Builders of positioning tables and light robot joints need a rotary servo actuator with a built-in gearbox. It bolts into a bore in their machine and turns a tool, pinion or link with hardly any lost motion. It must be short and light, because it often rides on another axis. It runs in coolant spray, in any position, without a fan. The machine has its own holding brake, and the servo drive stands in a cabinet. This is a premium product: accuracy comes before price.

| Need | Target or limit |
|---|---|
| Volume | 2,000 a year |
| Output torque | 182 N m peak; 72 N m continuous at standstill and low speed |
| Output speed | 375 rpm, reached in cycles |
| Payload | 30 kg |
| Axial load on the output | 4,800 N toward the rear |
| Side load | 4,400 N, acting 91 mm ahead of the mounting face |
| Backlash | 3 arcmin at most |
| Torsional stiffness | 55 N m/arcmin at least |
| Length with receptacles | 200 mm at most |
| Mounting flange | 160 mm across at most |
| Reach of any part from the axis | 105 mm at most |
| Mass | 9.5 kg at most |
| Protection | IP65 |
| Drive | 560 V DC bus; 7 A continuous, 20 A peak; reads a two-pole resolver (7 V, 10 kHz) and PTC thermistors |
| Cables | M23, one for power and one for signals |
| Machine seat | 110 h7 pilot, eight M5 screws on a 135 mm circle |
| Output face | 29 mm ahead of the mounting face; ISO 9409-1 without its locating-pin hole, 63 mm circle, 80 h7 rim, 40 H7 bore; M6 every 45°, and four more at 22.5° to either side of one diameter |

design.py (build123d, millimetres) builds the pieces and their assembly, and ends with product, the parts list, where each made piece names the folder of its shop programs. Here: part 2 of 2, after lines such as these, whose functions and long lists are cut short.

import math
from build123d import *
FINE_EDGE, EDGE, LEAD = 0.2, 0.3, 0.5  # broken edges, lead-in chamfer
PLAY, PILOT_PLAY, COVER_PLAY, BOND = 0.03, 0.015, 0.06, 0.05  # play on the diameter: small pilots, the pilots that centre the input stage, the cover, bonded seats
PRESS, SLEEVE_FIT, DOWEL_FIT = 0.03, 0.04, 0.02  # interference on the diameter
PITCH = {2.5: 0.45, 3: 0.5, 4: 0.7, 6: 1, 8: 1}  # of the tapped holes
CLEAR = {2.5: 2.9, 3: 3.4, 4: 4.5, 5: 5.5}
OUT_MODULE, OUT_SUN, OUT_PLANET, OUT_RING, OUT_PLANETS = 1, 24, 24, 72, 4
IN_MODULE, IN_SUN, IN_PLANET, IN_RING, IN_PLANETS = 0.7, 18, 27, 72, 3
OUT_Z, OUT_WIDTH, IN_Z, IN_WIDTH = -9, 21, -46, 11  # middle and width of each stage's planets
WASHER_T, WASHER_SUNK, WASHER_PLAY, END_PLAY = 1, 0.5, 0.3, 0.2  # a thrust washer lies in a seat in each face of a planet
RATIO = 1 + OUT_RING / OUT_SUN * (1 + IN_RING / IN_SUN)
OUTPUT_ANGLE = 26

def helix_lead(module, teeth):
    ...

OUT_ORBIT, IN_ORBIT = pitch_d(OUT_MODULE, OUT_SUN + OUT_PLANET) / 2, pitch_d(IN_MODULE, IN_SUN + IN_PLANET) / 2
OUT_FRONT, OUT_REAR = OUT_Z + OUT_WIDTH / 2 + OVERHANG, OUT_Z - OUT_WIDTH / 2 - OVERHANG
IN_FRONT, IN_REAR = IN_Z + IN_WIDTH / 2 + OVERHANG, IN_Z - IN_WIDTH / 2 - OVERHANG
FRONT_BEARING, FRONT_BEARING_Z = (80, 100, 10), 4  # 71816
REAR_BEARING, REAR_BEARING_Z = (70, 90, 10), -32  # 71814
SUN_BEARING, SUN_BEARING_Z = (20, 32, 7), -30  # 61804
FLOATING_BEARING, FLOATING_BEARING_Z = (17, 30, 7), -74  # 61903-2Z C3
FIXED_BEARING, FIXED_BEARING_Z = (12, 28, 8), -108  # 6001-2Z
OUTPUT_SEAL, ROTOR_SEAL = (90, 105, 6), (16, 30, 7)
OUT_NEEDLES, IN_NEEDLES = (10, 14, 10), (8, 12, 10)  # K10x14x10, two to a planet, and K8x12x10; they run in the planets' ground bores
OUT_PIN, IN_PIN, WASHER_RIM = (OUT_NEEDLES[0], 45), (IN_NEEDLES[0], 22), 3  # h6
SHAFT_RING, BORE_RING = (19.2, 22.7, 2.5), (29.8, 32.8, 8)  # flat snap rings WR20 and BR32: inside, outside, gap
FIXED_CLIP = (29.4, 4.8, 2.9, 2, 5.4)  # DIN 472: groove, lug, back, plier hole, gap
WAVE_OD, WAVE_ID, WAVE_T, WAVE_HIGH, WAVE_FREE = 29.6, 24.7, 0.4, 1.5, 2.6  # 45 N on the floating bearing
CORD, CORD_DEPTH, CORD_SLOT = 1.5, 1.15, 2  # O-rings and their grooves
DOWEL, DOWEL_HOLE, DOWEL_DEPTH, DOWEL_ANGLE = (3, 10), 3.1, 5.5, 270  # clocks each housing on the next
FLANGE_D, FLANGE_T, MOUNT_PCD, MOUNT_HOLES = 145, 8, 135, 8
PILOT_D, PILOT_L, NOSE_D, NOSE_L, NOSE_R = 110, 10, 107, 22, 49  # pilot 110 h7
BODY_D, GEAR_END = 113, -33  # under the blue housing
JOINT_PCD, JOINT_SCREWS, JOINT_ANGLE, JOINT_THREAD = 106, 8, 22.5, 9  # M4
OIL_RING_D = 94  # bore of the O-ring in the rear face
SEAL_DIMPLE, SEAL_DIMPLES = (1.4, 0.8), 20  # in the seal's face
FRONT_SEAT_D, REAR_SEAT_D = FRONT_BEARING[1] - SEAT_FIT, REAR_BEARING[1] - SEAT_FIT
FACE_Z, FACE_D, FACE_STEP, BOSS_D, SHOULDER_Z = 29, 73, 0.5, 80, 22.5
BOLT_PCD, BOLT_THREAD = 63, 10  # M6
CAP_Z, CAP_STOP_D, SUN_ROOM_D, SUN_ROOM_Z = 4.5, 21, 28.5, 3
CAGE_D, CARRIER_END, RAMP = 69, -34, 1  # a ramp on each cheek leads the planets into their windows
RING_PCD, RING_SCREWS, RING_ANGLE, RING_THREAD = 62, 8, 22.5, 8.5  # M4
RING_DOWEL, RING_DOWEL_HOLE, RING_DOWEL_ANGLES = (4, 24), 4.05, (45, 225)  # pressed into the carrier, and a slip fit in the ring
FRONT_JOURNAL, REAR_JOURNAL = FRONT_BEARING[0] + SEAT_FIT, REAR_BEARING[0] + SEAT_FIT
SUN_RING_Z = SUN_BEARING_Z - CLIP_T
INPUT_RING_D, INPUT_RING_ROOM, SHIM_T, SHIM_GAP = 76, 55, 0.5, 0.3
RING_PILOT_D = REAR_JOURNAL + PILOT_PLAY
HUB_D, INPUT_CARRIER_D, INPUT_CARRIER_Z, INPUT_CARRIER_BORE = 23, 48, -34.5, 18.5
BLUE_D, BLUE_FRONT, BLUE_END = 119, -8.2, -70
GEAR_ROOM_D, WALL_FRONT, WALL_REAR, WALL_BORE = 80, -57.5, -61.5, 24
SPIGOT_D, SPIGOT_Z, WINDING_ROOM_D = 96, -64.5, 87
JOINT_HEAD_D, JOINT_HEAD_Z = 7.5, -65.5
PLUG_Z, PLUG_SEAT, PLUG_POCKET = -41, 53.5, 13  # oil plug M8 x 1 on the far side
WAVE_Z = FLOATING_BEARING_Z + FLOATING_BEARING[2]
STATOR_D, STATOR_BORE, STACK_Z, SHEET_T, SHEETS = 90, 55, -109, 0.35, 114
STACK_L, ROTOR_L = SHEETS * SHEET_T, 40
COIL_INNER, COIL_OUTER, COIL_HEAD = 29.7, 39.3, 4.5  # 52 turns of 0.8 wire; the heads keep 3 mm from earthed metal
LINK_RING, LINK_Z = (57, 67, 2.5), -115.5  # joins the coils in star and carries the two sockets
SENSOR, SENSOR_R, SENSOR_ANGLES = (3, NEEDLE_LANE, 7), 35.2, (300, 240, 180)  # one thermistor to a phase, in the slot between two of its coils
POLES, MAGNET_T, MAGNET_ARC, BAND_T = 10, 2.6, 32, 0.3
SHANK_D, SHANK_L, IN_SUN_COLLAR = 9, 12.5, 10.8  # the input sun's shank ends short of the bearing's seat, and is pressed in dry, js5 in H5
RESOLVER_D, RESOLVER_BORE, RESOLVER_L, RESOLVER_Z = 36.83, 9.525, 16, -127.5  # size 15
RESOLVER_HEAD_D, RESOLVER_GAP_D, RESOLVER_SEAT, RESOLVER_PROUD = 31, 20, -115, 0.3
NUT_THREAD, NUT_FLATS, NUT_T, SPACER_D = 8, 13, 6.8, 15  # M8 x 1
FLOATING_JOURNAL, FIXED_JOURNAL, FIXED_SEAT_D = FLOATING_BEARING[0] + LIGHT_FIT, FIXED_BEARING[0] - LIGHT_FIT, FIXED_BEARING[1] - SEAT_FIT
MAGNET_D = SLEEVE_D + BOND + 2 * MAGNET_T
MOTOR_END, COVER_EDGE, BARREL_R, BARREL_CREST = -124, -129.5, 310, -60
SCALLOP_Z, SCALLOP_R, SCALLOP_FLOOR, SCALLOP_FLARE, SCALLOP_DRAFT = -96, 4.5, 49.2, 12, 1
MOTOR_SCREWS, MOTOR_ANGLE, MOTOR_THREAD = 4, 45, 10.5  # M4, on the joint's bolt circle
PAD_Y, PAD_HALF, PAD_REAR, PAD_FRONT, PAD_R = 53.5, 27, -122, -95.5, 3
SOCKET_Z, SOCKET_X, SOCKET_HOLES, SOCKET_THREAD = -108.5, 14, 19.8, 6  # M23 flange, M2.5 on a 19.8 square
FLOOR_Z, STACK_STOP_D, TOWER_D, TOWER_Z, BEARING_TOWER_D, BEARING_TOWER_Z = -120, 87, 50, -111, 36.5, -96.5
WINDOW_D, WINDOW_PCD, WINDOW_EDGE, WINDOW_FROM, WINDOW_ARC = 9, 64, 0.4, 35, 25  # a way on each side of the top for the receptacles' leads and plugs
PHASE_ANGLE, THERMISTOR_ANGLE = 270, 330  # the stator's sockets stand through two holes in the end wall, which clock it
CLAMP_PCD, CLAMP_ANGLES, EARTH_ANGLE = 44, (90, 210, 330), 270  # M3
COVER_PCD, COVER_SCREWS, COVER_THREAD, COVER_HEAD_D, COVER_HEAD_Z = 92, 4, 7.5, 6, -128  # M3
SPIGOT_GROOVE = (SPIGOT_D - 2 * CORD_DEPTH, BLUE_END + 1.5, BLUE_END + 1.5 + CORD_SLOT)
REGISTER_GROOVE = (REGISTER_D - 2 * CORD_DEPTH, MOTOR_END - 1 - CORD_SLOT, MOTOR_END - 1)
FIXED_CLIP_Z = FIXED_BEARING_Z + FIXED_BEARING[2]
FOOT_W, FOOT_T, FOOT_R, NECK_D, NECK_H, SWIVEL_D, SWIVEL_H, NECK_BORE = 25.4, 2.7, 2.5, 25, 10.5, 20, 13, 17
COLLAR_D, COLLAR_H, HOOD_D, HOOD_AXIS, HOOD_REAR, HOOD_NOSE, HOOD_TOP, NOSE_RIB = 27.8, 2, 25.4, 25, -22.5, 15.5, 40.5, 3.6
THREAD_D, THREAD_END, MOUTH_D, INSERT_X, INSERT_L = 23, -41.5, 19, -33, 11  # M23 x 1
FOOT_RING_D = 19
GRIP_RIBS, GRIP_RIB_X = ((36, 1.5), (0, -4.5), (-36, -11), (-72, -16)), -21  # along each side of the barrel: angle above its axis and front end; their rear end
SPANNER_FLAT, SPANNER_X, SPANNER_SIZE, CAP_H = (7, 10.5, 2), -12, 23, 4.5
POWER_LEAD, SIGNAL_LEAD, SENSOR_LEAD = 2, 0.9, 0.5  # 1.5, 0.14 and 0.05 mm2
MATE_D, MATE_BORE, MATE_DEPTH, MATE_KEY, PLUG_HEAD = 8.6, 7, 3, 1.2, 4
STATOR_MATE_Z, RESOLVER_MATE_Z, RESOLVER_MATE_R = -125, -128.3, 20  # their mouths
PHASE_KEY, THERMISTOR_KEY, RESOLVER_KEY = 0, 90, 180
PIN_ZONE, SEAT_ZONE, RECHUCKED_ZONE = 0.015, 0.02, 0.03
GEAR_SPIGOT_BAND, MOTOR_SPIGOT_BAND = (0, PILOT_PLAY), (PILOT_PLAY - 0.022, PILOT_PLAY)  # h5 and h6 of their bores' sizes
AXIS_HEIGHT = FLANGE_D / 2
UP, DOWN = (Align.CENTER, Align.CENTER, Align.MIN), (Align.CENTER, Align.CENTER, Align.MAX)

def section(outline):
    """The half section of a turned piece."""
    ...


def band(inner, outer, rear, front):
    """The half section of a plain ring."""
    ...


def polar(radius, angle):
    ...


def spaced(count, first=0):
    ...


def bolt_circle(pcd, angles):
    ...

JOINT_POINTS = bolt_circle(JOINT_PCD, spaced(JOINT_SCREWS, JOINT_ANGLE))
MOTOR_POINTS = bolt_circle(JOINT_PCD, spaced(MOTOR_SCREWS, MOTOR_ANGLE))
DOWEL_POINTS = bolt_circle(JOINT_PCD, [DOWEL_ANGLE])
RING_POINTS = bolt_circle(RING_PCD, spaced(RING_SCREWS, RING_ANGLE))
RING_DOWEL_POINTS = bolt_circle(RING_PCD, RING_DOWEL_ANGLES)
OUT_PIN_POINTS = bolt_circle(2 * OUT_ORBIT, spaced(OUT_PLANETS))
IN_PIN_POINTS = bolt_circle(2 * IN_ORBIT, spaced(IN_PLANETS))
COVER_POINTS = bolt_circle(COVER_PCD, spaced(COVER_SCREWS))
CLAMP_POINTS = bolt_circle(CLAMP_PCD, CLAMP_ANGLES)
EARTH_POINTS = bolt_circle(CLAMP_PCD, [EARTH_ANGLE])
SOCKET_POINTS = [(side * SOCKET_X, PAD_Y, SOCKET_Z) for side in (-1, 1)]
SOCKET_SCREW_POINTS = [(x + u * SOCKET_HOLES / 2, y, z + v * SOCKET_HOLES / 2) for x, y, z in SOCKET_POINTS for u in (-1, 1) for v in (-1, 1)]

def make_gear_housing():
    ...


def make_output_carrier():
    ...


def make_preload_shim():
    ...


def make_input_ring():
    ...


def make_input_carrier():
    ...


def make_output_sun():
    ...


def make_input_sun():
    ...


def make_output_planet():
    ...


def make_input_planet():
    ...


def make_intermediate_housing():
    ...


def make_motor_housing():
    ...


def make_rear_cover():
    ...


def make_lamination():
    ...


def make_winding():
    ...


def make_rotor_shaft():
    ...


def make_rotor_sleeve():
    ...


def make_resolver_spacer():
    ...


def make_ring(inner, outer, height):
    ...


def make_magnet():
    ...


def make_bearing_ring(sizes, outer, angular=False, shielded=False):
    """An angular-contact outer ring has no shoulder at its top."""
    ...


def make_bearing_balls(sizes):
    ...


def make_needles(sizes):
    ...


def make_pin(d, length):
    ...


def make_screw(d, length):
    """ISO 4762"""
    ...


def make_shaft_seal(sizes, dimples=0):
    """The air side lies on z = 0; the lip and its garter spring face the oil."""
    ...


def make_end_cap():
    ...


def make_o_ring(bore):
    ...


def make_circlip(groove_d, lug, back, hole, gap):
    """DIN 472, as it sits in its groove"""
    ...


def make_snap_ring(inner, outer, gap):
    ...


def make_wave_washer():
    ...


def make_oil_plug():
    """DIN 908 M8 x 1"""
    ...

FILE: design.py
def make_shaft_nut():
    with BuildPart() as nut:
        with BuildSketch():
            RegularPolygon(NUT_FLATS / 2, 6, major_radius=False)
        extrude(amount=NUT_T)
        revolve(section(([(NUT_FLATS + 2.2, NUT_T, 1.1), (NUT_FLATS + 2.2, 0, 1.1)], [(NUT_THREAD, 0), (NUT_THREAD, NUT_T)])), Axis.Z, mode=Mode.INTERSECT)
    return nut.part


def make_resolver_stator():
    rear, front = MOTOR_END - RESOLVER_PROUD - RESOLVER_Z, RESOLVER_SEAT - RESOLVER_Z
    with BuildPart() as stator:
        revolve(section(([(RESOLVER_HEAD_D, RESOLVER_L, 1), (RESOLVER_HEAD_D, front), (RESOLVER_D, front, EDGE), (RESOLVER_D, rear), (RESOLVER_HEAD_D, rear),
                          (RESOLVER_HEAD_D, 0, 1)], [(RESOLVER_GAP_D + 0.6, 0), (RESOLVER_GAP_D + 0.6, RESOLVER_L)])), Axis.Z)
    return stator.part


CLAMP_D, CLAMP_T, CLAMP_HEEL, LUG_T, LUG_L = 10, 2.5, 2, 0.8, 12
LOCK_WASHER = (3.2, 7, 0.5)


def make_resolver_clamp():
    """A servo cleat: it stands on its heel, and the screw draws its toe, toward -x, down on the resolver."""
    with BuildPart() as clamp:
        Cylinder(CLAMP_D / 2, CLAMP_T, align=UP)
        Cylinder(CLEAR[3] / 2, CLAMP_T, align=UP, mode=Mode.SUBTRACT)
        with Locations((CLAMP_D / 2 - CLAMP_HEEL, 0)):
            Box(CLAMP_D, CLAMP_D, RESOLVER_PROUD, align=(Align.MAX, Align.CENTER, Align.MIN), mode=Mode.SUBTRACT)
    return clamp.part


def make_earth_lug():
    with BuildPart() as lug:
        with BuildSketch():
            Circle(3)
            Rectangle(3, LUG_L - 4, align=(Align.CENTER, Align.MIN))
            Circle(1.6, mode=Mode.SUBTRACT)
        extrude(amount=LUG_T)
        with BuildSketch(Plane((0, LUG_L, 1.7), z_dir=(0, -1, 0))):  # the crimp barrel
            Circle(1.7)
            Circle(0.9, mode=Mode.SUBTRACT)
        extrude(amount=5)
    return lug.part


def make_thermistor():
    with BuildPart() as sensor:
        Box(*SENSOR, align=UP)
        fillet(sensor.edges().filter_by(Axis.Z), 0.6)
    return sensor.part


def keyed_nose(key):
    with BuildSketch(mode=Mode.PRIVATE) as nose:
        Circle(MATE_BORE / 2)
        with PolarLocations(MATE_BORE / 2, 1, key):
            Rectangle(2 * MATE_KEY, MATE_KEY, mode=Mode.SUBTRACT)
    return nose.sketch


def make_socket(length, key):
    """Its mouth lies on z = 0 and faces the rear."""
    with BuildPart() as socket:
        Cylinder(MATE_D / 2, length, align=UP)
        chamfer(socket.edges().sort_by(Axis.Z)[0], EDGE)
        extrude(keyed_nose(key), amount=MATE_DEPTH, mode=Mode.SUBTRACT)
    return socket.part


def make_plug(key):
    with BuildPart() as plug:
        Box(MATE_D, MATE_D, PLUG_HEAD, align=DOWN)
        fillet(plug.edges().filter_by(Axis.Z), 0.6)
        extrude(keyed_nose(key), amount=MATE_DEPTH)
        chamfer(plug.faces().sort_by(Axis.Z)[-1].edges().filter_by(GeomType.CIRCLE), EDGE)
    return plug.part


def make_connector_flange():
    with BuildPart() as flange:
        Cylinder(NECK_D / 2, NECK_H, align=UP)
        with GridLocations(SOCKET_HOLES, SOCKET_HOLES, 2, 2):  # room for the screw heads
            Cylinder(2.7, NECK_H, align=UP, mode=Mode.SUBTRACT)
        with BuildSketch():
            RectangleRounded(FOOT_W, FOOT_W, FOOT_R)
            with GridLocations(SOCKET_HOLES, SOCKET_HOLES, 2, 2):
                Circle(CLEAR[2.5] / 2, mode=Mode.SUBTRACT)
        extrude(amount=FOOT_T)
        Cylinder(SWIVEL_D / 2, SWIVEL_H, align=UP)
        Cylinder(NECK_BORE / 2, SWIVEL_H, align=UP, mode=Mode.SUBTRACT)
        revolve(band(FOOT_RING_D + CORD - CORD_SLOT, FOOT_RING_D + CORD + CORD_SLOT, 0, CORD_DEPTH), Axis.Z, mode=Mode.SUBTRACT)
    return flange.part


def make_connector_hood():
    barrel = Plane((0, 0, HOOD_AXIS), x_dir=(0, 1, 0), z_dir=(1, 0, 0))
    rib_x, upright = HOOD_NOSE - NOSE_RIB, HOOD_D / 2 + 0.3
    with BuildSketch(Plane.XY.offset(NECK_H), mode=Mode.PRIVATE) as plan:  # a drop that points forward
        Circle(upright)
        with Locations((rib_x - 0.3, 0)):
            Circle(NOSE_RIB)
        make_hull()
    with BuildPart(mode=Mode.PRIVATE) as gable:
        with BuildSketch(Plane.XZ) as roof:
            Polygon((-COLLAR_D / 2 - 1, NECK_H), (COLLAR_D / 2 + 1, NECK_H), (0, HOOD_AXIS + 2.5), align=None)
            fillet(roof.vertices().sort_by(Axis.Y)[-1], 5)
        extrude(amount=COLLAR_D, both=True)
        Cylinder(COLLAR_D / 2 - 0.1, HOOD_TOP, align=UP, mode=Mode.INTERSECT)
        fillet([edge for edge in gable.edges() if edge.geom_type != GeomType.LINE and edge.center().Z > NECK_H + COLLAR_H], 0.7)
    with BuildPart(mode=Mode.PRIVATE) as mouth:  # thread, groove and collar
        revolve(section(([(THREAD_D - 1, HOOD_REAR + 1), (THREAD_D - 1, -25), (THREAD_D + 0.6, -25.5), (THREAD_D + 0.6, -26.5), (THREAD_D - 1.6, -26.8),
                          (THREAD_D - 1.6, -27.8), (THREAD_D, -28.2), (THREAD_D, THREAD_END, 0.8)], [(0, THREAD_END), (0, HOOD_REAR + 1)])), Axis.Z)
        with PolarLocations(THREAD_D / 2 + 0.4, 3):  # ways of the quick lock
            with Locations((0, 0, THREAD_END)):
                Box(2, 6, 13.5, align=UP, mode=Mode.SUBTRACT)
    with BuildPart() as hood:
        with BuildSketch(Plane.XZ):  # the upright, up to the mitre
            Polygon((-upright - 2, NECK_H), (HOOD_NOSE, NECK_H), (HOOD_NOSE, HOOD_TOP - CAP_H), (7, HOOD_AXIS + 8.5), align=None)
        extrude(amount=upright + 1, both=True)
        with BuildSketch(barrel.offset(1)):
            Circle(HOOD_D / 2)
        extrude(amount=HOOD_NOSE)
        extrude(plan.sketch, amount=HOOD_TOP, mode=Mode.INTERSECT)
        with BuildSketch(barrel.offset(HOOD_REAR)):
            Circle(HOOD_D / 2)
        extrude(amount=1 - HOOD_REAR)
        for angle, end in GRIP_RIBS:
            with BuildSketch(barrel.offset(GRIP_RIB_X)):
                with Locations(*bolt_circle(HOOD_D - 0.2, (angle, 180 - angle))):
                    Circle(0.35)
            extrude(amount=end - GRIP_RIB_X)
        for side in (-1, 1):  # spanner flats
            with BuildSketch(Plane((SPANNER_X, side * SPANNER_SIZE / 2, HOOD_AXIS), x_dir=(1, 0, 0), z_dir=(0, side, 0))):
                RectangleRounded(*SPANNER_FLAT)
            extrude(amount=2, mode=Mode.SUBTRACT)
        for x, top, width in ((HOOD_REAR + 0.2, HOOD_AXIS + HOOD_D / 2 + 0.4, 12), (rib_x, HOOD_TOP - 0.8, 2 * NOSE_RIB - 0.6)):  # the ridge on top
            with BuildSketch(Plane.YZ.offset(x)):
                with Locations((0, top)):
                    RectangleRounded(width, 7, 2.6, align=(Align.CENTER, Align.MAX))
        loft(ruled=True)
        with BuildPart(Location((rib_x, 0, NECK_H))) as rib:  # the rib down the front, and its cap
            Cylinder(NOSE_RIB, HOOD_TOP - NECK_H, align=UP)
            with Locations((0, 0, HOOD_TOP - NECK_H)):
                Cylinder(NOSE_RIB + 0.25, CAP_H, align=DOWN)
            fillet(rib.edges().sort_by(Axis.Z)[-1], NOSE_RIB - 0.8)
        add(gable.part)
        revolve(section(([(COLLAR_D, NECK_H + COLLAR_H, LEAD), (COLLAR_D, NECK_H)], [(0, NECK_H), (0, NECK_H + COLLAR_H)])), Axis.Z)
        with Locations(barrel.location):
            add(mouth.part)
        with BuildSketch(barrel):  # the way for the leads
            Circle(MOUTH_D / 2)
        extrude(amount=THREAD_END, mode=Mode.SUBTRACT)
        Cylinder(SWIVEL_D / 2, HOOD_AXIS + 7, align=UP, mode=Mode.SUBTRACT)
    return hood.part


def make_contact_insert(contacts, pin_d, pin_circle):
    with BuildPart() as insert:
        Cylinder(MOUTH_D / 2, INSERT_L, align=DOWN)
        with PolarLocations(pin_circle / 2, contacts):
            Cylinder(pin_d / 2, 7, align=UP)
        with Locations((MOUTH_D / 2 - 1.2, 0)):  # the key
            Box(1.6, 2, 7, align=UP)
    return insert.part


def copies(name, count):
    return [f"{name}-{k + 1}" for k in range(count)]


def bearing(name):
    return [f"{name} {part}-1" for part in ("outer ring", "balls", "inner ring")]


if __name__ == "__main__":
    LINE = Plane((0, 0, AXIS_HEIGHT), x_dir=(0, 1, 0), z_dir=(1, 0, 0)).location
    FLIP = Rot(180, 0, 0)

    def at(z, angle=0, point=(0, 0)):
        return LINE * Rot(0, 0, angle) * Pos(*point, z)

    def spot(x, y, z):
        return [z, x, AXIS_HEIGHT + y]

    # Every wheel stands as its teeth mesh
    carrier_angle = 180 / OUT_SUN + OUTPUT_ANGLE * (1 + OUT_RING / OUT_SUN)
    rotor_angle = OUTPUT_ANGLE + (carrier_angle - OUTPUT_ANGLE) * (1 + IN_RING / IN_SUN)
    out_orbits, in_orbits = spaced(OUT_PLANETS, OUTPUT_ANGLE), spaced(IN_PLANETS, carrier_angle)
    out_places = [at(OUT_Z, a, (OUT_ORBIT, 0)) * Rot(0, 0, -a * OUT_RING / OUT_PLANET) for a in out_orbits]
    in_places = [at(IN_Z, a, (IN_ORBIT, 0)) * Rot(0, 0, (OUTPUT_ANGLE - a) * IN_RING / IN_PLANET) for a in in_orbits]
    sockets = [Pos(*spot(*point)) for point in SOCKET_POINTS]
    inserts = [place * Pos(INSERT_X, 0, HOOD_AXIS) * Rot(0, -90, 0) for place in sockets]
    front_bearing, rear_bearing = at(FRONT_BEARING_Z), at(REAR_BEARING_Z + REAR_BEARING[2]) * FLIP
    plug = at(PLUG_Z, 0, (PLUG_SEAT, 0)) * Rot(0, 90, 0)
    phase_mate, thermistor_mate = (at(STATOR_MATE_Z, angle, (WINDOW_PCD / 2, 0)) for angle in (PHASE_ANGLE, THERMISTOR_ANGLE))
    resolver_mate = at(RESOLVER_MATE_Z, 0, (RESOLVER_MATE_R, 0))

    output_planet, input_planet, lamination, magnet = make_output_planet(), make_input_planet(), make_lamination(), make_magnet()
    out_needles, in_needles, thermistor = make_needles(OUT_NEEDLES), make_needles(IN_NEEDLES), make_thermistor()
    out_washer, in_washer = (make_ring(d + 0.06, d + 2 * WASHER_RIM, WASHER_T) for d in (OUT_PIN[0], IN_PIN[0]))
    out_pin, in_pin, ring_dowel, housing_dowel = make_pin(*OUT_PIN), make_pin(*IN_PIN), make_pin(*RING_DOWEL), make_pin(*DOWEL)
    ring_screw, joint_screw, motor_screw = make_screw(4, 25), make_screw(4, 40), make_screw(4, 35)
    cover_screw, clamp_screw, socket_screw = make_screw(3, 10), make_screw(3, 8), make_screw(2.5, 8)
    flange, hood, foot_ring, clamp = make_connector_flange(), make_connector_hood(), make_o_ring(FOOT_RING_D), make_resolver_clamp()

    assembly = Compound(children=[
        LINE * make_gear_housing(),  # Gear housing-1
        at(0, OUTPUT_ANGLE) * make_output_carrier(),  # Output carrier-1
        front_bearing * make_bearing_ring(FRONT_BEARING, True, True),  # Front output bearing outer ring-1
        front_bearing * make_bearing_balls(FRONT_BEARING),  # Front output bearing balls-1
        front_bearing * make_bearing_ring(FRONT_BEARING, False),  # Front output bearing inner ring-1
        rear_bearing * make_bearing_ring(REAR_BEARING, True, True),  # Rear output bearing outer ring-1
        rear_bearing * make_bearing_balls(REAR_BEARING),  # Rear output bearing balls-1
        rear_bearing * make_bearing_ring(REAR_BEARING, False),  # Rear output bearing inner ring-1
        at(NOSE_L) * FLIP * make_shaft_seal(OUTPUT_SEAL, SEAL_DIMPLES),  # Output seal-1
        at(CAP_Z) * make_end_cap(),  # Centre cap-1
        *[place * output_planet for place in out_places],  # Output planet
        *[place * Pos(0, 0, side * OUT_NEEDLES[2] / 2) * out_needles for place in out_places for side in (1, -1)],  # Output needles
        *[place * turn * Pos(0, 0, OUT_WIDTH / 2 - WASHER_SUNK) * out_washer for place in out_places for turn in (Rot(), FLIP)],  # Output thrust washer
        *[at(CARRIER_END, OUTPUT_ANGLE, point) * out_pin for point in OUT_PIN_POINTS],  # Output planet pin
        at(0, carrier_angle) * make_output_sun(),  # Output sun-1
        at(SUN_BEARING_Z) * make_bearing_ring(SUN_BEARING, True),  # Sun bearing outer ring-1
        at(SUN_BEARING_Z) * make_bearing_balls(SUN_BEARING),  # Sun bearing balls-1
        at(SUN_BEARING_Z) * make_bearing_ring(SUN_BEARING, False),  # Sun bearing inner ring-1
        at(SUN_RING_Z) * make_snap_ring(*SHAFT_RING),  # Sun snap ring-1
        at(SUN_RING_Z) * make_snap_ring(*BORE_RING),  # Sun bearing snap ring-1
        at(REAR_BEARING_Z - SHIM_T) * make_preload_shim(),  # Preload shim-1
        at(0, OUTPUT_ANGLE) * make_input_ring(),  # Input ring-1
        *[at(IN_REAR, OUTPUT_ANGLE, point) * FLIP * ring_screw for point in RING_POINTS],  # Ring screw
        *[at(IN_REAR, OUTPUT_ANGLE, point) * ring_dowel for point in RING_DOWEL_POINTS],  # Ring dowel
        at(0, carrier_angle) * make_input_carrier(),  # Input carrier-1
        *[place * input_planet for place in in_places],  # Input planet
        *[place * in_needles for place in in_places],  # Input needles
        *[place * turn * Pos(0, 0, IN_WIDTH / 2 - WASHER_SUNK) * in_washer for place in in_places for turn in (Rot(), FLIP)],  # Input thrust washer
        *[at(INPUT_CARRIER_Z - IN_PIN[1], carrier_angle, point) * in_pin for point in IN_PIN_POINTS],  # Input planet pin
        at(0, rotor_angle) * make_input_sun(),  # Input sun-1
        LINE * make_intermediate_housing(),  # Intermediate housing-1
        at(GEAR_END + CORD_DEPTH - CORD / 2) * make_o_ring(OIL_RING_D),  # Gear housing O-ring-1
        *[at(z + DOWEL[1] / 2, 0, DOWEL_POINTS[0]) * FLIP * housing_dowel for z in (GEAR_END, BLUE_END)],  # Housing dowel
        *[at(JOINT_HEAD_Z, 0, point) * FLIP * joint_screw for point in JOINT_POINTS],  # Housing screw
        plug * make_ring(8.2, 11.5, 1),  # Oil plug ring-1
        plug * Pos(0, 0, 1) * make_oil_plug(),  # Oil plug-1
        at(WALL_FRONT - ROTOR_SEAL[2]) * make_shaft_seal(ROTOR_SEAL),  # Rotor seal-1
        at(WAVE_Z) * make_wave_washer(),  # Wave spring washer-1
        at(FLOATING_BEARING_Z) * make_bearing_ring(FLOATING_BEARING, True, shielded=True),  # Front rotor bearing outer ring-1
        at(FLOATING_BEARING_Z) * make_bearing_balls(FLOATING_BEARING),  # Front rotor bearing balls-1
        at(FLOATING_BEARING_Z) * make_bearing_ring(FLOATING_BEARING, False),  # Front rotor bearing inner ring-1
        LINE * make_rotor_shaft(),  # Rotor shaft-1
        LINE * make_rotor_sleeve(),  # Rotor sleeve-1
        *[at(STACK_Z, angle) * magnet for angle in spaced(POLES)],  # Magnet
        at(STACK_Z) * make_ring(MAGNET_D, MAGNET_D + 2 * BAND_T, ROTOR_L),  # Magnet band-1
        LINE * make_motor_housing(),  # Motor housing-1
        at(sum(SPIGOT_GROOVE[1:]) / 2) * make_o_ring(93),  # Motor O-ring-1
        *[at(SCALLOP_Z, 0, point) * FLIP * motor_screw for point in MOTOR_POINTS],  # Motor screw
        *[at(STACK_Z + k * SHEET_T) * lamination for k in range(SHEETS)],  # Stator lamination
        at(STACK_Z) * make_winding(),  # Stator winding-1
        *[at(STACK_Z, angle, (SENSOR_R, 0)) * thermistor for angle in SENSOR_ANGLES],  # Thermistor
        phase_mate * make_socket(LINK_Z - STATOR_MATE_Z, PHASE_KEY),  # Phase socket-1
        phase_mate * make_plug(PHASE_KEY),  # Phase plug-1
        thermistor_mate * make_socket(LINK_Z - STATOR_MATE_Z, THERMISTOR_KEY),  # Thermistor socket-1
        thermistor_mate * make_plug(THERMISTOR_KEY),  # Thermistor plug-1
        at(FIXED_BEARING_Z) * make_bearing_ring(FIXED_BEARING, True, shielded=True),  # Rear rotor bearing outer ring-1
        at(FIXED_BEARING_Z) * make_bearing_balls(FIXED_BEARING),  # Rear rotor bearing balls-1
        at(FIXED_BEARING_Z) * make_bearing_ring(FIXED_BEARING, False),  # Rear rotor bearing inner ring-1
        at(FIXED_CLIP_Z) * make_circlip(*FIXED_CLIP),  # Rotor bearing circlip-1
        LINE * make_resolver_spacer(),  # Resolver spacer-1
        at(RESOLVER_Z) * make_ring(RESOLVER_BORE, RESOLVER_GAP_D, RESOLVER_L),  # Resolver rotor-1
        at(RESOLVER_Z) * make_resolver_stator(),  # Resolver stator-1
        resolver_mate * make_socket(MOTOR_END - RESOLVER_PROUD - RESOLVER_MATE_Z, RESOLVER_KEY),  # Resolver socket-1
        resolver_mate * make_plug(RESOLVER_KEY),  # Resolver plug-1
        at(RESOLVER_Z - NUT_T) * make_shaft_nut(),  # Shaft nut-1
        *[at(MOTOR_END, angle, (CLAMP_PCD / 2, 0)) * FLIP * clamp for angle in CLAMP_ANGLES],  # Resolver clamp
        *[at(MOTOR_END - CLAMP_T, 0, point) * FLIP * clamp_screw for point in CLAMP_POINTS],  # Clamp screw
        at(MOTOR_END, EARTH_ANGLE, (CLAMP_PCD / 2, 0)) * FLIP * make_earth_lug(),  # Earth lug-1
        at(MOTOR_END - LUG_T, 0, EARTH_POINTS[0]) * FLIP * make_ring(*LOCK_WASHER),  # Earth washer-1
        at(MOTOR_END - LUG_T - LOCK_WASHER[2], 0, EARTH_POINTS[0]) * FLIP * clamp_screw,  # Earth screw-1
        LINE * make_rear_cover(),  # Rear cover-1
        at(sum(REGISTER_GROOVE[1:]) / 2) * make_o_ring(79),  # Cover O-ring-1
        *[at(COVER_HEAD_Z, 0, point) * FLIP * cover_screw for point in COVER_POINTS],  # Cover screw
        *[place * Pos(0, 0, CORD_DEPTH - CORD / 2) * foot_ring for place in sockets],  # Connector O-ring
        *[place * flange for place in sockets],  # Connector flange
        *[Pos(*spot(x, y + FOOT_T, z)) * socket_screw for x, y, z in SOCKET_SCREW_POINTS],  # Connector screw
        *[place * hood for place in sockets],  # Connector hood
        inserts[0] * make_contact_insert(6, 2, 10),  # Power insert-1
        inserts[1] * make_contact_insert(12, 1, 12),  # Signal insert-1
    ])

    def made(folder, material, finish, **more):
        return {"folder": folder, "material": material, "finish": finish, **more}

    def bought(name, material, finish, grams, **more):
        return {"bought": name, "material": material, "finish": finish, "grams": grams, **more}

    def ball_bearing(name, sold_as, grams):
        return {f"{name} outer ring": bought(sold_as, "bearing steel", "ground steel", round(0.46 * grams, 1)),
                f"{name} balls": bought(sold_as, "steel balls in a brass cage", "brass", round(0.16 * grams, 1)),
                f"{name} inner ring": bought(sold_as, "bearing steel", "ground steel", round(0.38 * grams, 1))}

    def put(names, way, travel, **more):
        return {"put": [names] if isinstance(names, str) else names, "from": list(way), "travel": travel, **more}

    def on(d, z):
        """A point of a turned face."""
        return [d / 2, 0, z]

    def gauged(point, size, zone=0):
        return {"at": point, "size": size, **({"position": zone} if zone else {})}

    def needles(stage, k):
        return [f"Output needles-{2 * k - 1}", f"Output needles-{2 * k}"] if stage == "Output" else [f"Input needles-{k}"]

    def washers(stage, k):
        return [f"{stage} thrust washer-{2 * k - 1}", f"{stage} thrust washer-{2 * k}"]

    def fill_carrier(stage, orbits):
        """Each planet goes in through its window with its needles and washers, and its pin from the rear."""
        return [step for k, angle in enumerate(orbits, 1)
                for step in (put(f"@{stage.lower()} planet {k}", (0, *polar(1, angle)), 35), put(f"{stage} planet pin-{k}", REAR, 50))]

    def lead(d, finish, *way):
        """A wire through points (x, y, z), each with its direction."""
        return {"d": d, "finish": finish, "through": [["frame", spot(*point), [toward[2], toward[0], toward[1]]] for point, toward in way]}

    def on_circle(radius, angle, z, turn, slope=0):
        return (*polar(radius, angle), z), (*polar(turn, angle + 90), -slope)

    def to_the_wall(side, lane, level, last):
        """From a contact round the elbow, down through neck and pad, behind the coils, through a window and along the end wall, to an angle from the top."""
        x, y, radius, out = side * (SOCKET_X + lane), PAD_Y + HOOD_AXIS, WINDOW_PCD / 2 + lane, WINDOW_FROM + WINDOW_ARC + 14
        stations = [(WINDOW_FROM, FLOOR_Z + 1.3, 0.3), (WINDOW_FROM + 16, MOTOR_END + 0.7, 0.7), *[(angle, level, 0) for angle in (*range(out, last - 10, 30), last)]]
        return [((x, y, SOCKET_Z + INSERT_X + INSERT_L), (0, 0, 1)), ((x, y, SOCKET_Z - 13), (0, 0, 1)), ((x, y - 10, SOCKET_Z - 3), (0, -1, 0)),
                ((x, PAD_Y + 2, SOCKET_Z - 3), (0, -1, 0)), ((x, 44, STACK_Z - 4.2), (0, -1, -0.35)), ((x, 34.5, FLOOR_Z + 3), (0, -1, -0.25)),
                *[on_circle(radius, 90 - side * angle, z, -side, slope) for angle, z, slope in stations]]

    def into_plug(angle, lane, turn):
        """Onto the side of a plug on the stator."""
        centre, back = Vector(polar(WINDOW_PCD / 2 + lane, angle)), Vector(polar(-turn, angle + 90))
        return (*tuple(centre + back * MATE_D / 2)[:2], STATOR_LEVEL), tuple(-back)

    STATOR_LEVEL, RESOLVER_LEVEL = STATOR_MATE_Z - PLUG_HEAD / 2, RESOLVER_MATE_Z - PLUG_HEAD / 2
    power_lanes, signal_lanes = ([(k - (count - 1) / 2) * (d + 0.05) for k in range(count)] for count, d in ((4, POWER_LEAD), (8, SIGNAL_LEAD)))

    def phase_lead(lane, finish):
        return lead(POWER_LEAD, finish, *to_the_wall(-1, lane, STATOR_LEVEL, PHASE_ANGLE - 115), into_plug(PHASE_ANGLE, lane, 1))

    def earth_lead(lane):
        return lead(POWER_LEAD, "#7fb800 plastic", *to_the_wall(-1, lane, STATOR_LEVEL, 120), ((-LUG_L, -CLAMP_PCD / 2, MOTOR_END - 1.7), (1, 0, 0)))

    def resolver_lead(lane, finish):
        return lead(SIGNAL_LEAD, finish, *to_the_wall(1, lane, RESOLVER_LEVEL, 76),
                    ((RESOLVER_MATE_R + MATE_D / 2, -lane - SIGNAL_LEAD, RESOLVER_LEVEL), (-1, 0, 0)))

    def thermistor_lead(lane):
        return lead(SIGNAL_LEAD, "white plastic", *to_the_wall(1, lane, STATOR_LEVEL, 95), into_plug(THERMISTOR_ANGLE, lane, -1))

    def thermistor_link(radius, first, last):
        """Behind the coils' heads, from the socket or a thermistor to the next thermistor."""
        level, (z, way) = STACK_Z - COIL_HEAD - 0.3, (LINK_Z, 1) if first == THERMISTOR_ANGLE else (STACK_Z, -1)
        bend = lambda end: math.degrees(abs(end - level) / radius)
        return lead(SENSOR_LEAD, "white plastic", ((*polar(radius, first), z), (0, 0, way)),
                    *[on_circle(radius, angle, level, -1) for angle in (first - bend(z), *range(first - 15, last, -30), last + bend(STACK_Z))],
                    ((*polar(radius, last), STACK_Z), (0, 0, 1)))

    FRONT, REAR, ABOVE, CENTRE = (1, 0, 0), (-1, 0, 0), (0, 0, 1), [0, 0, AXIS_HEIGHT]
    stages = [("Output", "output", out_orbits, OUT_ORBIT, OUT_Z), ("Input", "input carrier", in_orbits, IN_ORBIT, IN_Z)]
    planets = [(stage, k + 1, carrier, spot(*polar(orbit, angle), z)) for stage, carrier, angles, orbit, z in stages for k, angle in enumerate(angles)]
    gear_spigot, gear_pilot, rear_journal = on(BODY_D - PILOT_PLAY, OUT_REAR), on(BODY_D, OUT_REAR), on(REAR_JOURNAL, REAR_BEARING_Z + 1)
    motor_spigot, motor_pilot, ring_pilot = on(SPIGOT_D - PILOT_PLAY, BLUE_END + 1), on(SPIGOT_D, SPIGOT_Z - 1), on(RING_PILOT_D, CARRIER_END + LEAD)
    laminations, magnets, thermistors = copies("Stator lamination", SHEETS), copies("Magnet", POLES), copies("Thermistor", len(SENSOR_ANGLES))

    product = {
        "name": "Rotary servo actuator with two-stage planetary gearbox",
        "yearly": 2000,
        "pieces": {
            "Gear housing": made("gear_housing", "alloy steel 42CrMo4", "ground steel"),
            "Output carrier": made("output_carrier", "alloy steel 42CrMo4", "ground steel"),
            "Output planet": made("output_planet", "nitriding steel 31CrMoV9", "steel"),
            "Output sun": made("output_sun", "nitriding steel 31CrMoV9", "steel"),
            "Preload shim": made("preload_shim", "spring steel", "steel"),
            "Input ring": made("input_ring", "alloy steel 42CrMo4", "steel"),
            "Input carrier": made("input_carrier", "alloy steel 42CrMo4", "steel"),
            "Input planet": made("input_planet", "nitriding steel 31CrMoV9", "steel"),
            "Input sun": made("input_sun", "case-hardening steel 16MnCr5", "steel"),
            "Intermediate housing": made("intermediate_housing", "aluminium A356", "#12309c paint"),
            "Rotor shaft": made("rotor_shaft", "alloy steel 42CrMo4", "steel"),
            "Rotor sleeve": made("rotor_sleeve", "free-cutting steel 11SMnPb30", "steel"),
            "Resolver spacer": made("resolver_spacer", "stainless steel 303", "stainless steel"),
            "Stator lamination": made("stator_lamination", "electrical steel M270-35A", "steel"),
            "Motor housing": made("motor_housing", "aluminium A356", "#7d7a80 paint"),
            "Rear cover": made("rear_cover", "aluminium A356", "#7d7a80 paint"),
            **ball_bearing("Front output bearing", "thin section bearing 71816, 80 x 100 x 10, angular, 17 kN", 150),
            **ball_bearing("Rear output bearing", "thin section bearing 71814, 70 x 90 x 10, angular, 15 kN", 130),
            **ball_bearing("Sun bearing", "thin section bearing 61804, 20 x 32 x 7, radial, 2.3 kN", 18),
            **ball_bearing("Front rotor bearing", "ball bearing 61903-2Z C3, 17 x 30 x 7, greased for 150 C, 2.6 kN", 17),
            **ball_bearing("Rear rotor bearing", "ball bearing 6001-2Z, 12 x 28 x 8, greased for 150 C, 2.4 kN", 21),
            "Output needles": bought("needle roller and cage assembly K10x14x10, 10 x 14 x 10, 6.1 kN", "bearing steel 100Cr6 needles in a cage", "bright steel", 3.4),
            "Input needles": bought("needle roller and cage assembly K8x12x10, 8 x 12 x 10, 4.7 kN", "bearing steel 100Cr6 needles in a cage", "bright steel", 2.9),
            "Output thrust washer": bought("shim ring 10 x 16 x 1, hardened steel, DIN 988", "hardened steel", "steel", 1),

            "Input thrust washer": bought("shim ring 8 x 14 x 1, hardened steel, DIN 988", "hardened steel", "steel", 0.8),
            "Output planet pin": bought("hardened and ground pin 10 h6 x 45, bearing steel", "hardened steel, 60 HRC", "ground steel", 27.6),
            "Input planet pin": bought("hardened and ground pin 8 h6 x 22, bearing steel", "hardened steel, 60 HRC", "ground steel", 8.6),
            "Ring dowel": bought("hardened dowel pin 4 m6 x 24, steel, ISO 8734", "hardened steel, 60 HRC", "ground steel", 2.4),
            "Housing dowel": bought("hardened dowel pin 3 m6 x 10, steel, ISO 8734", "hardened steel, 60 HRC", "ground steel", 0.6),
            # Seals, cap and O-rings are drawn at their nominal sizes, not as they are squeezed
            "Output seal": bought("rotary shaft seal 90 x 105 x 6, type AS, FKM", "rubber FKM", "black rubber", 28),
            "Rotor seal": bought("rotary shaft seal 16 x 30 x 7, pressure type BABSL, FKM, 1 bar at 6000 rpm", "rubber FKM", "black rubber", 8),
            "Centre cap": bought("sealing end cap 24 x 7, NBR on a steel cup", "rubber NBR", "black rubber", 5),
            "Sun snap ring": bought("flat snap ring WR20 for a shaft, 1.2 thick, groove 19.2 x 1.3", "spring steel", "blackened spring steel", 1),
            "Sun bearing snap ring": bought("flat snap ring BR32 for a bore, 1.2 thick, groove 32.8 x 1.3", "spring steel", "blackened spring steel", 1.3),
            "Rotor bearing circlip": bought("bore circlip DIN 472 28 x 1.2, groove 29.4 x 1.3", "spring steel", "blackened spring steel", 1.8),
            "Wave spring washer": bought(f"wave spring washer for a 30 mm bore, 29.6 x 24.7 x 0.4, free height {WAVE_FREE}, 45 N at {WAVE_HIGH}", "spring steel", "bright steel", 0.7,
                                         flexible=True),
            "Oil plug": bought("screw plug DIN908 M8x1, steel, hexagon socket 4", "mild steel S235", "zinc steel", 5.1,
                               threads=[{"male": True, "d": 8, "pitch": PITCH[8], "from": [0, 0, -1.5], "to": [0, 0, -8]}]),
            "Oil plug ring": bought("flat sealing ring DIN 7603 8 x 11.5 x 1, copper, for M8", "copper, annealed", "copper", 0.5),
            "Gear housing O-ring": {"bought": "ORING 94x1.5", "material": "rubber NBR"},
            "Motor O-ring": {"bought": "ORING 93x1.5", "material": "rubber NBR"},
            "Cover O-ring": {"bought": "ORING 79x1.5", "material": "rubber NBR"},
            "Connector O-ring": {"bought": "ORING 19x1.5", "material": "rubber NBR"},
            # Every screw but the earth's, and the shaft nut, is set with thread-locker, which is not listed as a join
            "Ring screw": {"bought": "ISO4762 M4x25"},
            "Housing screw": {"bought": "ISO4762 M4x40"},
            "Motor screw": {"bought": "ISO4762 M4x35", "finish": "zinc steel"},
            "Cover screw": {"bought": "ISO4762 M3x10", "finish": "zinc steel"},
            "Clamp screw": {"bought": "ISO4762 M3x8"},
            "Earth screw": {"bought": "ISO4762 M3x8", "finish": "zinc steel"},
            "Earth washer": {"bought": "DIN137 M3"},
            "Connector screw": {"bought": "ISO4762 M2.5x8", "finish": "zinc steel"},
            "Shaft nut": {"bought": "ISO4032 M8x1"},
            "Magnet": bought("arc magnet NdFeB N42SH, 32 degrees, 2.6 x 40", "neodymium magnet", "nickel", 11),
            # Band and winding are wound by the maker from bought roving and wire, and are rigid once their resin has cured
            "Magnet band": bought("aramid roving in epoxy, wound 0.3 thick", "aramid and epoxy", "#c9a227 plastic", 2.7, flexible=True),
            "Stator winding": bought("three-phase motor winding of enamelled copper wire with slot liners, class F, 560 V, 5.7 A, 17 A peak", "copper", "copper", 330),
            "Thermistor": bought("PTC thermistor 140 C for motor windings, DIN 44082", "ceramic in shrink sleeve", "white plastic", 0.1),
            "Phase socket": bought("keyed power socket, 3 poles, 630 V 20 A", "PPS-GF40", "black plastic", 1.5),
            "Phase plug": bought("keyed angled power plug, 3 poles, 630 V 20 A", "PPS-GF40", "black plastic", 1.2),
            "Thermistor socket": bought("keyed signal socket, 2 poles, 250 V 2 A", "PPS-GF40", "white plastic", 0.9),
            "Thermistor plug": bought("keyed angled signal plug, 2 poles, 250 V 2 A", "PPS-GF40", "white plastic", 0.7),
            "Resolver socket": bought("keyed signal socket, 6 poles, 30 V 2 A", "PPS-GF40", "grey plastic", 0.4),
            "Resolver plug": bought("keyed angled signal plug, 6 poles, 30 V 2 A", "PPS-GF40", "grey plastic", 0.8),
            "Resolver stator": bought("frameless resolver size 15, two poles, 7 V 10 kHz", "laminated steel and copper", "steel", 48),
            "Resolver rotor": bought("frameless resolver size 15, two poles, 7 V 10 kHz", "laminated steel and copper", "steel", 24),
            "Resolver clamp": bought("servo mount cleat 10 mm for M3", "stainless steel 303", "stainless steel", 1.2),
            "Earth lug": bought("bare ring terminal 1.5 mm2, M3", "tinned copper", "tin", 0.5),
            # Flange, hood and insert are one bought receptacle. Its hood swivels, and is turned aside to reach the screws with a ball-end key
            "Connector flange": bought("M23 receptacle swivel flange, 25 mm square, IP67", "zinc", "chrome", 22),
            "Connector hood": bought("M23 angled receptacle housing, rotatable, quick lock, IP67", "zinc", "chrome", 78),
            "Power insert": bought("M23 power connector insert, 6 pins, keyed, 630 V 28 A", "PA6-GF30", "black plastic", 9),
            "Signal insert": bought("M23 signal connector insert, 12 pins, keyed, 160 V 7 A", "PA6-GF30", "black plastic", 7),
        },
        "tolerances": {
            "Gear housing": {"datums": [on(JOINT_PCD, GEAR_END), gear_spigot], "features": [
                gauged(gear_spigot, GEAR_SPIGOT_BAND), gauged(on(FRONT_SEAT_D, FRONT_BEARING_Z + 1), "H6", SEAT_ZONE),
                gauged(on(REAR_SEAT_D, REAR_BEARING_Z + 1), "H6", SEAT_ZONE)]},
            "Intermediate housing": {"datums": [on(JOINT_PCD, GEAR_END), gear_pilot], "features": [
                gauged(gear_pilot, "H6"), gauged(motor_pilot, "H6", RECHUCKED_ZONE), gauged(on(FLOATING_BEARING[1], FLOATING_BEARING_Z + 1), "H7", RECHUCKED_ZONE)]},
            "Motor housing": {"datums": [on(JOINT_PCD, BLUE_END), motor_spigot], "features": [
                gauged(motor_spigot, MOTOR_SPIGOT_BAND), gauged(on(FIXED_SEAT_D, FIXED_BEARING_Z + 1), "H7", SEAT_ZONE)]},
            "Output carrier": {"datums": [on(REAR_BEARING[0] - 2, CARRIER_END), rear_journal], "features": [
                gauged([*point, z], size, PIN_ZONE) for point in OUT_PIN_POINTS for z, size in ((FRONT_BEARING_Z + 1, "H7"), (SUN_BEARING_Z, "H6"))]},
            "Input ring": {"datums": [on(RING_PCD, CARRIER_END), ring_pilot], "features": [gauged(ring_pilot, "JS6")]},
            "Input carrier": {"features": [gauged([*point, z], "H7", SEAT_ZONE) for point in IN_PIN_POINTS for z in (IN_FRONT + 2, IN_REAR - 2)]},
            "Input sun": {"features": [gauged(on(SHANK_D + PRESS, WALL_REAR), "js5")]},
            "Rotor shaft": {"features": [gauged(on(SHANK_D, WALL_REAR), "H5")]},
        },
        "bodies": {
            "frame": ["Gear housing-1"],
            "output": ["Output carrier-1", "Front output bearing inner ring-1", "Rear output bearing inner ring-1", "Centre cap-1", "Preload shim-1", "Input ring-1",
                       "Sun bearing outer ring-1", "Sun bearing balls-1", "Sun bearing snap ring-1", *copies("Output planet pin", OUT_PLANETS),
                       *copies("Ring screw", RING_SCREWS), *copies("Ring dowel", 2)],
            "input carrier": ["Input carrier-1", "Output sun-1", "Sun bearing inner ring-1", "Sun snap ring-1", *copies("Input planet pin", IN_PLANETS)],
            "rotor": ["Rotor shaft-1", "Input sun-1", "Rotor sleeve-1", *magnets, "Magnet band-1", "Front rotor bearing inner ring-1", "Front rotor bearing balls-1",
                      "Rear rotor bearing inner ring-1", "Resolver spacer-1", "Resolver rotor-1", "Shaft nut-1"],
            **{f"{stage.lower()} planet {k}": [f"{stage} planet-{k}", *needles(stage, k), *washers(stage, k)] for stage, k, _, _ in planets},
        },
        "joins": [
            ["Front output bearing outer ring-1", "Gear housing-1", "press"], ["Front output bearing inner ring-1", "Output carrier-1", "press"],
            ["Rear output bearing outer ring-1", "Gear housing-1", "press"], ["Rear output bearing inner ring-1", "Output carrier-1", "press"],
            ["Output seal-1", "Gear housing-1", "press"], ["Centre cap-1", "Output carrier-1", "press"],
            *[[f"{stage} planet pin-{k}", f"{stage} carrier-1", "press"] for stage, k, _, _ in planets],
            ["Sun bearing inner ring-1", "Output sun-1", "press"], ["Output sun-1", "Input carrier-1", "press"],
            ["Sun snap ring-1", "Output sun-1", "snap"], ["Sun bearing snap ring-1", "Output carrier-1", "snap"], ["Rotor bearing circlip-1", "Motor housing-1", "snap"],
            *[[dowel, "Output carrier-1", "press"] for dowel in copies("Ring dowel", 2)],
            ["Housing dowel-1", "Gear housing-1", "press"], ["Housing dowel-2", "Intermediate housing-1", "press"],
            ["Rotor seal-1", "Intermediate housing-1", "press"], ["Rear rotor bearing outer ring-1", "Motor housing-1", "press"],
            ["Input sun-1", "Rotor shaft-1", "press"], ["Rotor sleeve-1", "Rotor shaft-1", "press"], ["Front rotor bearing inner ring-1", "Rotor shaft-1", "press"],
            *[[name, other, "glue"] for name in magnets for other in ("Rotor sleeve-1", "Magnet band-1")],
            # The stack is bonded with epoxy that cures at 100 C, so that the housing grips it when cooler. Varnish holds the winding in every sheet
            *[[a, b, "glue"] for a, b in zip(laminations, laminations[1:])], *[[name, "Motor housing-1", "glue"] for name in laminations],
            ["Stator winding-1", laminations[0], "glue"], *[[name, "Stator winding-1", "glue"] for name in thermistors],
            # The ends of the windings are soldered to their sockets, which are then bonded on
            ["Phase socket-1", "Stator winding-1", "glue"], ["Thermistor socket-1", "Stator winding-1", "glue"], ["Resolver socket-1", "Resolver stator-1", "glue"],
            # Each plug latches in its socket
            *[[f"{name} plug-1", f"{name} socket-1", "press"] for name in ("Phase", "Thermistor", "Resolver")],
            # A hood is held on its flange by a sealed friction swivel, and an insert clicks into its hood
            ["Connector hood-1", "Connector flange-1", "press"], ["Connector hood-2", "Connector flange-2", "press"],
            ["Power insert-1", "Connector hood-1", "press"], ["Signal insert-1", "Connector hood-2", "press"],
        ],
        "joints": [
            {"name": "output", "type": "hinge", "on": "frame", "moves": "output", "at": spot(0, 0, OUT_Z), "axis": FRONT},
            {"name": "input carrier", "type": "hinge", "on": "output", "moves": "input carrier", "at": spot(0, 0, SUN_BEARING_Z + SUN_BEARING[2] / 2), "axis": FRONT},
            *[{"name": f"{stage.lower()} planet {k}", "type": "hinge", "on": carrier, "moves": f"{stage.lower()} planet {k}", "at": centre, "axis": FRONT}
              for stage, k, carrier, centre in planets],
            {"name": "rotor", "type": "hinge", "on": "frame", "moves": "rotor", "at": spot(0, 0, STACK_Z + STACK_L / 2), "axis": FRONT},
        ],
        "couples": [
            *[{"follows": f"output planet {k + 1}", "drive": "output", "ratio": -OUT_RING / OUT_PLANET, "between": [f"Output planet-{k + 1}", "Gear housing-1"]}
              for k in range(OUT_PLANETS)],
            {"follows": "input carrier", "drive": "output planet 1", "ratio": -OUT_PLANET / OUT_SUN, "between": ["Output sun-1", "Output planet-1"]},
            *[{"follows": f"input planet {k + 1}", "drive": "input carrier", "ratio": -IN_RING / IN_PLANET, "between": [f"Input planet-{k + 1}", "Input ring-1"]}
              for k in range(IN_PLANETS)],
            # The rotor turns in the frame, so its ratio takes in the carrier's own turn: against the carrier the teeth give -27 / 18
            {"follows": "rotor", "drive": "input planet 1", "ratio": -RATIO * OUT_SUN / OUT_RING * IN_PLANET / IN_RING, "between": ["Input sun-1", "Input planet-1"]},
        ],
        # 72 N m is the continuous torque at standstill and low speed; 375 rpm is reached in cycles, which the thermistors limit
        "drives": [{"joint": "output", "by": ["Stator winding-1", "Magnet-1"], "rated": 72, "peak": 182, "speed": 2250}],
        "tools": [{"on": "Output carrier-1", "at": spot(0, 0, FACE_Z), "payload_kg": 30}],
        # Motor rail: from the servo drive in the cabinet, 560 V DC bus, 5.7 A at standstill and 17 A peak, over the 28 A power insert and three 1.5 mm2 leads
        #   to the 20 A phase plug and its socket on the winding's link ring. Earth runs from the same insert to the lug on the motor housing.
        # Resolver: 7 V 10 kHz, 50 mA from the drive, sine and cosine back, over the signal insert, six leads, and the resolver's plug and socket.
        # Thermistors: 2.5 V, 1 mA from the drive's input, over the signal insert, two leads, their plug and socket, and through the three in series.
        # This version has no brake, fan or board. The fuses, the current limit and the stop button's torque cut-off are at the drive.
        # Each receptacle comes with its leads and plugs crimped on. The leads are sleeved and tied, and the contacts lie inside inserts, plugs and sockets
        "cables": [
            earth_lead(power_lanes[0]), *[phase_lead(lane, f"{colour} plastic") for lane, colour in zip(power_lanes[1:], ("black", "red", "white"))],
            *[resolver_lead(lane, f"{colour} plastic") for lane, colour in zip(signal_lanes, ("red", "black", "yellow", "blue", "orange", "grey"))],
            *[thermistor_lead(lane) for lane in signal_lanes[-2:]],
            *[thermistor_link(SENSOR_R + lane, first, last) for lane, first, last in zip((-0.8, 0, -0.8), (THERMISTOR_ANGLE, *SENSOR_ANGLES), SENSOR_ANGLES)],
            thermistor_link(SENSOR_R + 0.8, THERMISTOR_ANGLE, SENSOR_ANGLES[-1]),
        ],
        "order": [
            # Grease holds the needles in the bore and each washer in its seat, where it can't be wiped aside, until the pin is in
            *[{"group": f"{stage.lower()} planet {k}", "steps": [
                {"put": [f"{stage} planet-{k}"]}, *[put(name, REAR, 25) for name in needles(stage, k)],
                *[put(name, way, 5) for name, way in zip(washers(stage, k), (FRONT, REAR))]]} for stage, k, _, _ in planets],
            {"group": "output sun", "steps": [{"put": ["Output sun-1"]}, put(bearing("Sun bearing"), REAR, 25), put("Sun snap ring-1", REAR, 15)]},
            {"group": "output stage", "steps": [
                {"put": ["Output carrier-1"]}, put(bearing("Front output bearing"), REAR, 55), *fill_carrier("Output", out_orbits),
                put("@output sun", REAR, 45, lead=-helix_lead(OUT_MODULE, OUT_SUN), at=CENTRE), put("Sun bearing snap ring-1", REAR, 20)]},
            {"group": "input stage", "steps": [{"put": ["Input carrier-1"]}, *fill_carrier("Input", in_orbits)]},
            {"group": "bearing wall", "steps": [
                {"put": ["Intermediate housing-1"]}, put("Rotor seal-1", FRONT, 60), put("Housing dowel-2", REAR, 15)]},
            {"group": "rotor", "steps": [
                {"put": ["Rotor shaft-1"]}, put("Rotor sleeve-1", REAR, 70), put("Input sun-1", FRONT, 25),
                *[put(name, (0, *polar(1, angle + MAGNET_ARC / 2)), 15) for name, angle in zip(magnets, spaced(POLES))],
                {"put": ["Magnet band-1"], "in_place": "wound"}, put(bearing("Front rotor bearing"), FRONT, 40)]},
            {"group": "stator", "steps": [
                {"put": laminations[:1]}, *[put(name, FRONT, 10) for name in laminations[1:]],
                {"put": ["Stator winding-1"], "in_place": "wound"}, put(thermistors, REAR, 15), put(["Phase socket-1", "Thermistor socket-1"], REAR, 10)]},
            {"group": "resolver", "steps": [{"put": ["Resolver stator-1", "Resolver rotor-1"]}, put("Resolver socket-1", REAR, 10)]},
            # The motor is built, wired and tested as a unit. The receptacles' leads are laid through the windows while the housing is still open.
            # The rotor is gripped by its nose and runs in on a guide, 12 across and 50 long, that is screwed on its thread and slides in the rear bearing;
            #   once the nut is tight, that bearing alone keeps the magnets 0.4 clear of the stator
            {"group": "motor", "steps": [
                {"put": ["Motor housing-1"]}, put(bearing("Rear rotor bearing"), FRONT, 50), put("Rotor bearing circlip-1", FRONT, 45),
                put(copies("Connector O-ring", 2), ABOVE, 15), put(copies("Connector flange", 2), ABOVE, 15), put(copies("Connector screw", 8), ABOVE, 25),
                put("Connector hood-1", ABOVE, 15), put("Connector hood-2", ABOVE, 35), put(["Power insert-1", "Signal insert-1"], REAR, 25),
                put("@stator", FRONT, 65), put("@rotor", FRONT, 75),
                put("Resolver spacer-1", REAR, 30), put("@resolver", REAR, 25), put("Shaft nut-1", REAR, 15),
                put(copies("Resolver clamp", 3), REAR, 15), put(copies("Clamp screw", 3), REAR, 20),
                put("Earth lug-1", REAR, 15), put("Earth washer-1", REAR, 15), put("Earth screw-1", REAR, 20),
                put(["Phase plug-1", "Thermistor plug-1", "Resolver plug-1"], REAR, 15), put("Motor O-ring-1", FRONT, 30), put("Cover O-ring-1", REAR, 15)]},
            {"put": ["Gear housing-1"]},
            put("@output stage", FRONT, 65, lead=helix_lead(OUT_MODULE, OUT_RING), at=CENTRE),
            # The shim is picked by thickness for the preload, and the sun is backed up through the centre bore while its carrier is pressed on
            put(bearing("Rear output bearing"), REAR, 25), put("Preload shim-1", REAR, 15), put("@input stage", REAR, 20),
            put("Input ring-1", REAR, 30, lead=helix_lead(IN_MODULE, IN_RING), at=CENTRE),
            put(copies("Ring dowel", 2), REAR, 30), put(copies("Ring screw", RING_SCREWS), REAR, 30),
            put("Gear housing O-ring-1", REAR, 30), put("Housing dowel-1", REAR, 30), put("@bearing wall", REAR, 55),
            put(copies("Housing screw", JOINT_SCREWS), REAR, 50), put("Wave spring washer-1", REAR, 20),
            # The rotor is turned by its nut until the sun finds the mesh, and follows the helix as the motor goes home
            put("@motor", REAR, 45), put(copies("Motor screw", MOTOR_SCREWS), REAR, 70),
            put("Rear cover-1", REAR, 20), put(copies("Cover screw", COVER_SCREWS), REAR, 20),
            # The fill is 50 ml of synthetic oil for a level axis, and 85 ml for any other, so that both stages dip in it with the output up or down.
            # The air above it stays under 0.5 bar at 90 C. The oil, which is not drawn, goes in before the plug
            put("Output seal-1", FRONT, 20), put("Centre cap-1", FRONT, 30), put("Oil plug ring-1", (0, 1, 0), 15), put("Oil plug-1", (0, 1, 0), 20),
        ],
        "show": [{"move": {"output": 90}, "seconds": 1.2}, {"move": {"output": 180}, "seconds": 1.2}, {"move": {"output": 360}, "seconds": 1.6},
                 {"move": {"output": 0}, "seconds": 2}],
        "stands": False,
        "mounted": ["Gear housing-1"],
        "spec": {
            "size": [None, FLANGE_D, None], "grams": 8500, "volts": 560, "ip": 65,
            "mates": [["Gear housing-1", f"PCD {MOUNT_PCD}"], ["Output carrier-1", f"PCD {BOLT_PCD}"]],
            "loads": [{"joint": "output", "newton_metres": 182}, {"on": "Output carrier-1", "newtons": 4800, "way": REAR, "at": spot(0, 0, FACE_Z)},
                      {"on": "Output carrier-1", "newtons": 4400, "way": [0, 0, -1], "at": spot(0, 0, OUT_Z + 100)}],  # 440 N m of tilting moment
        },
    }
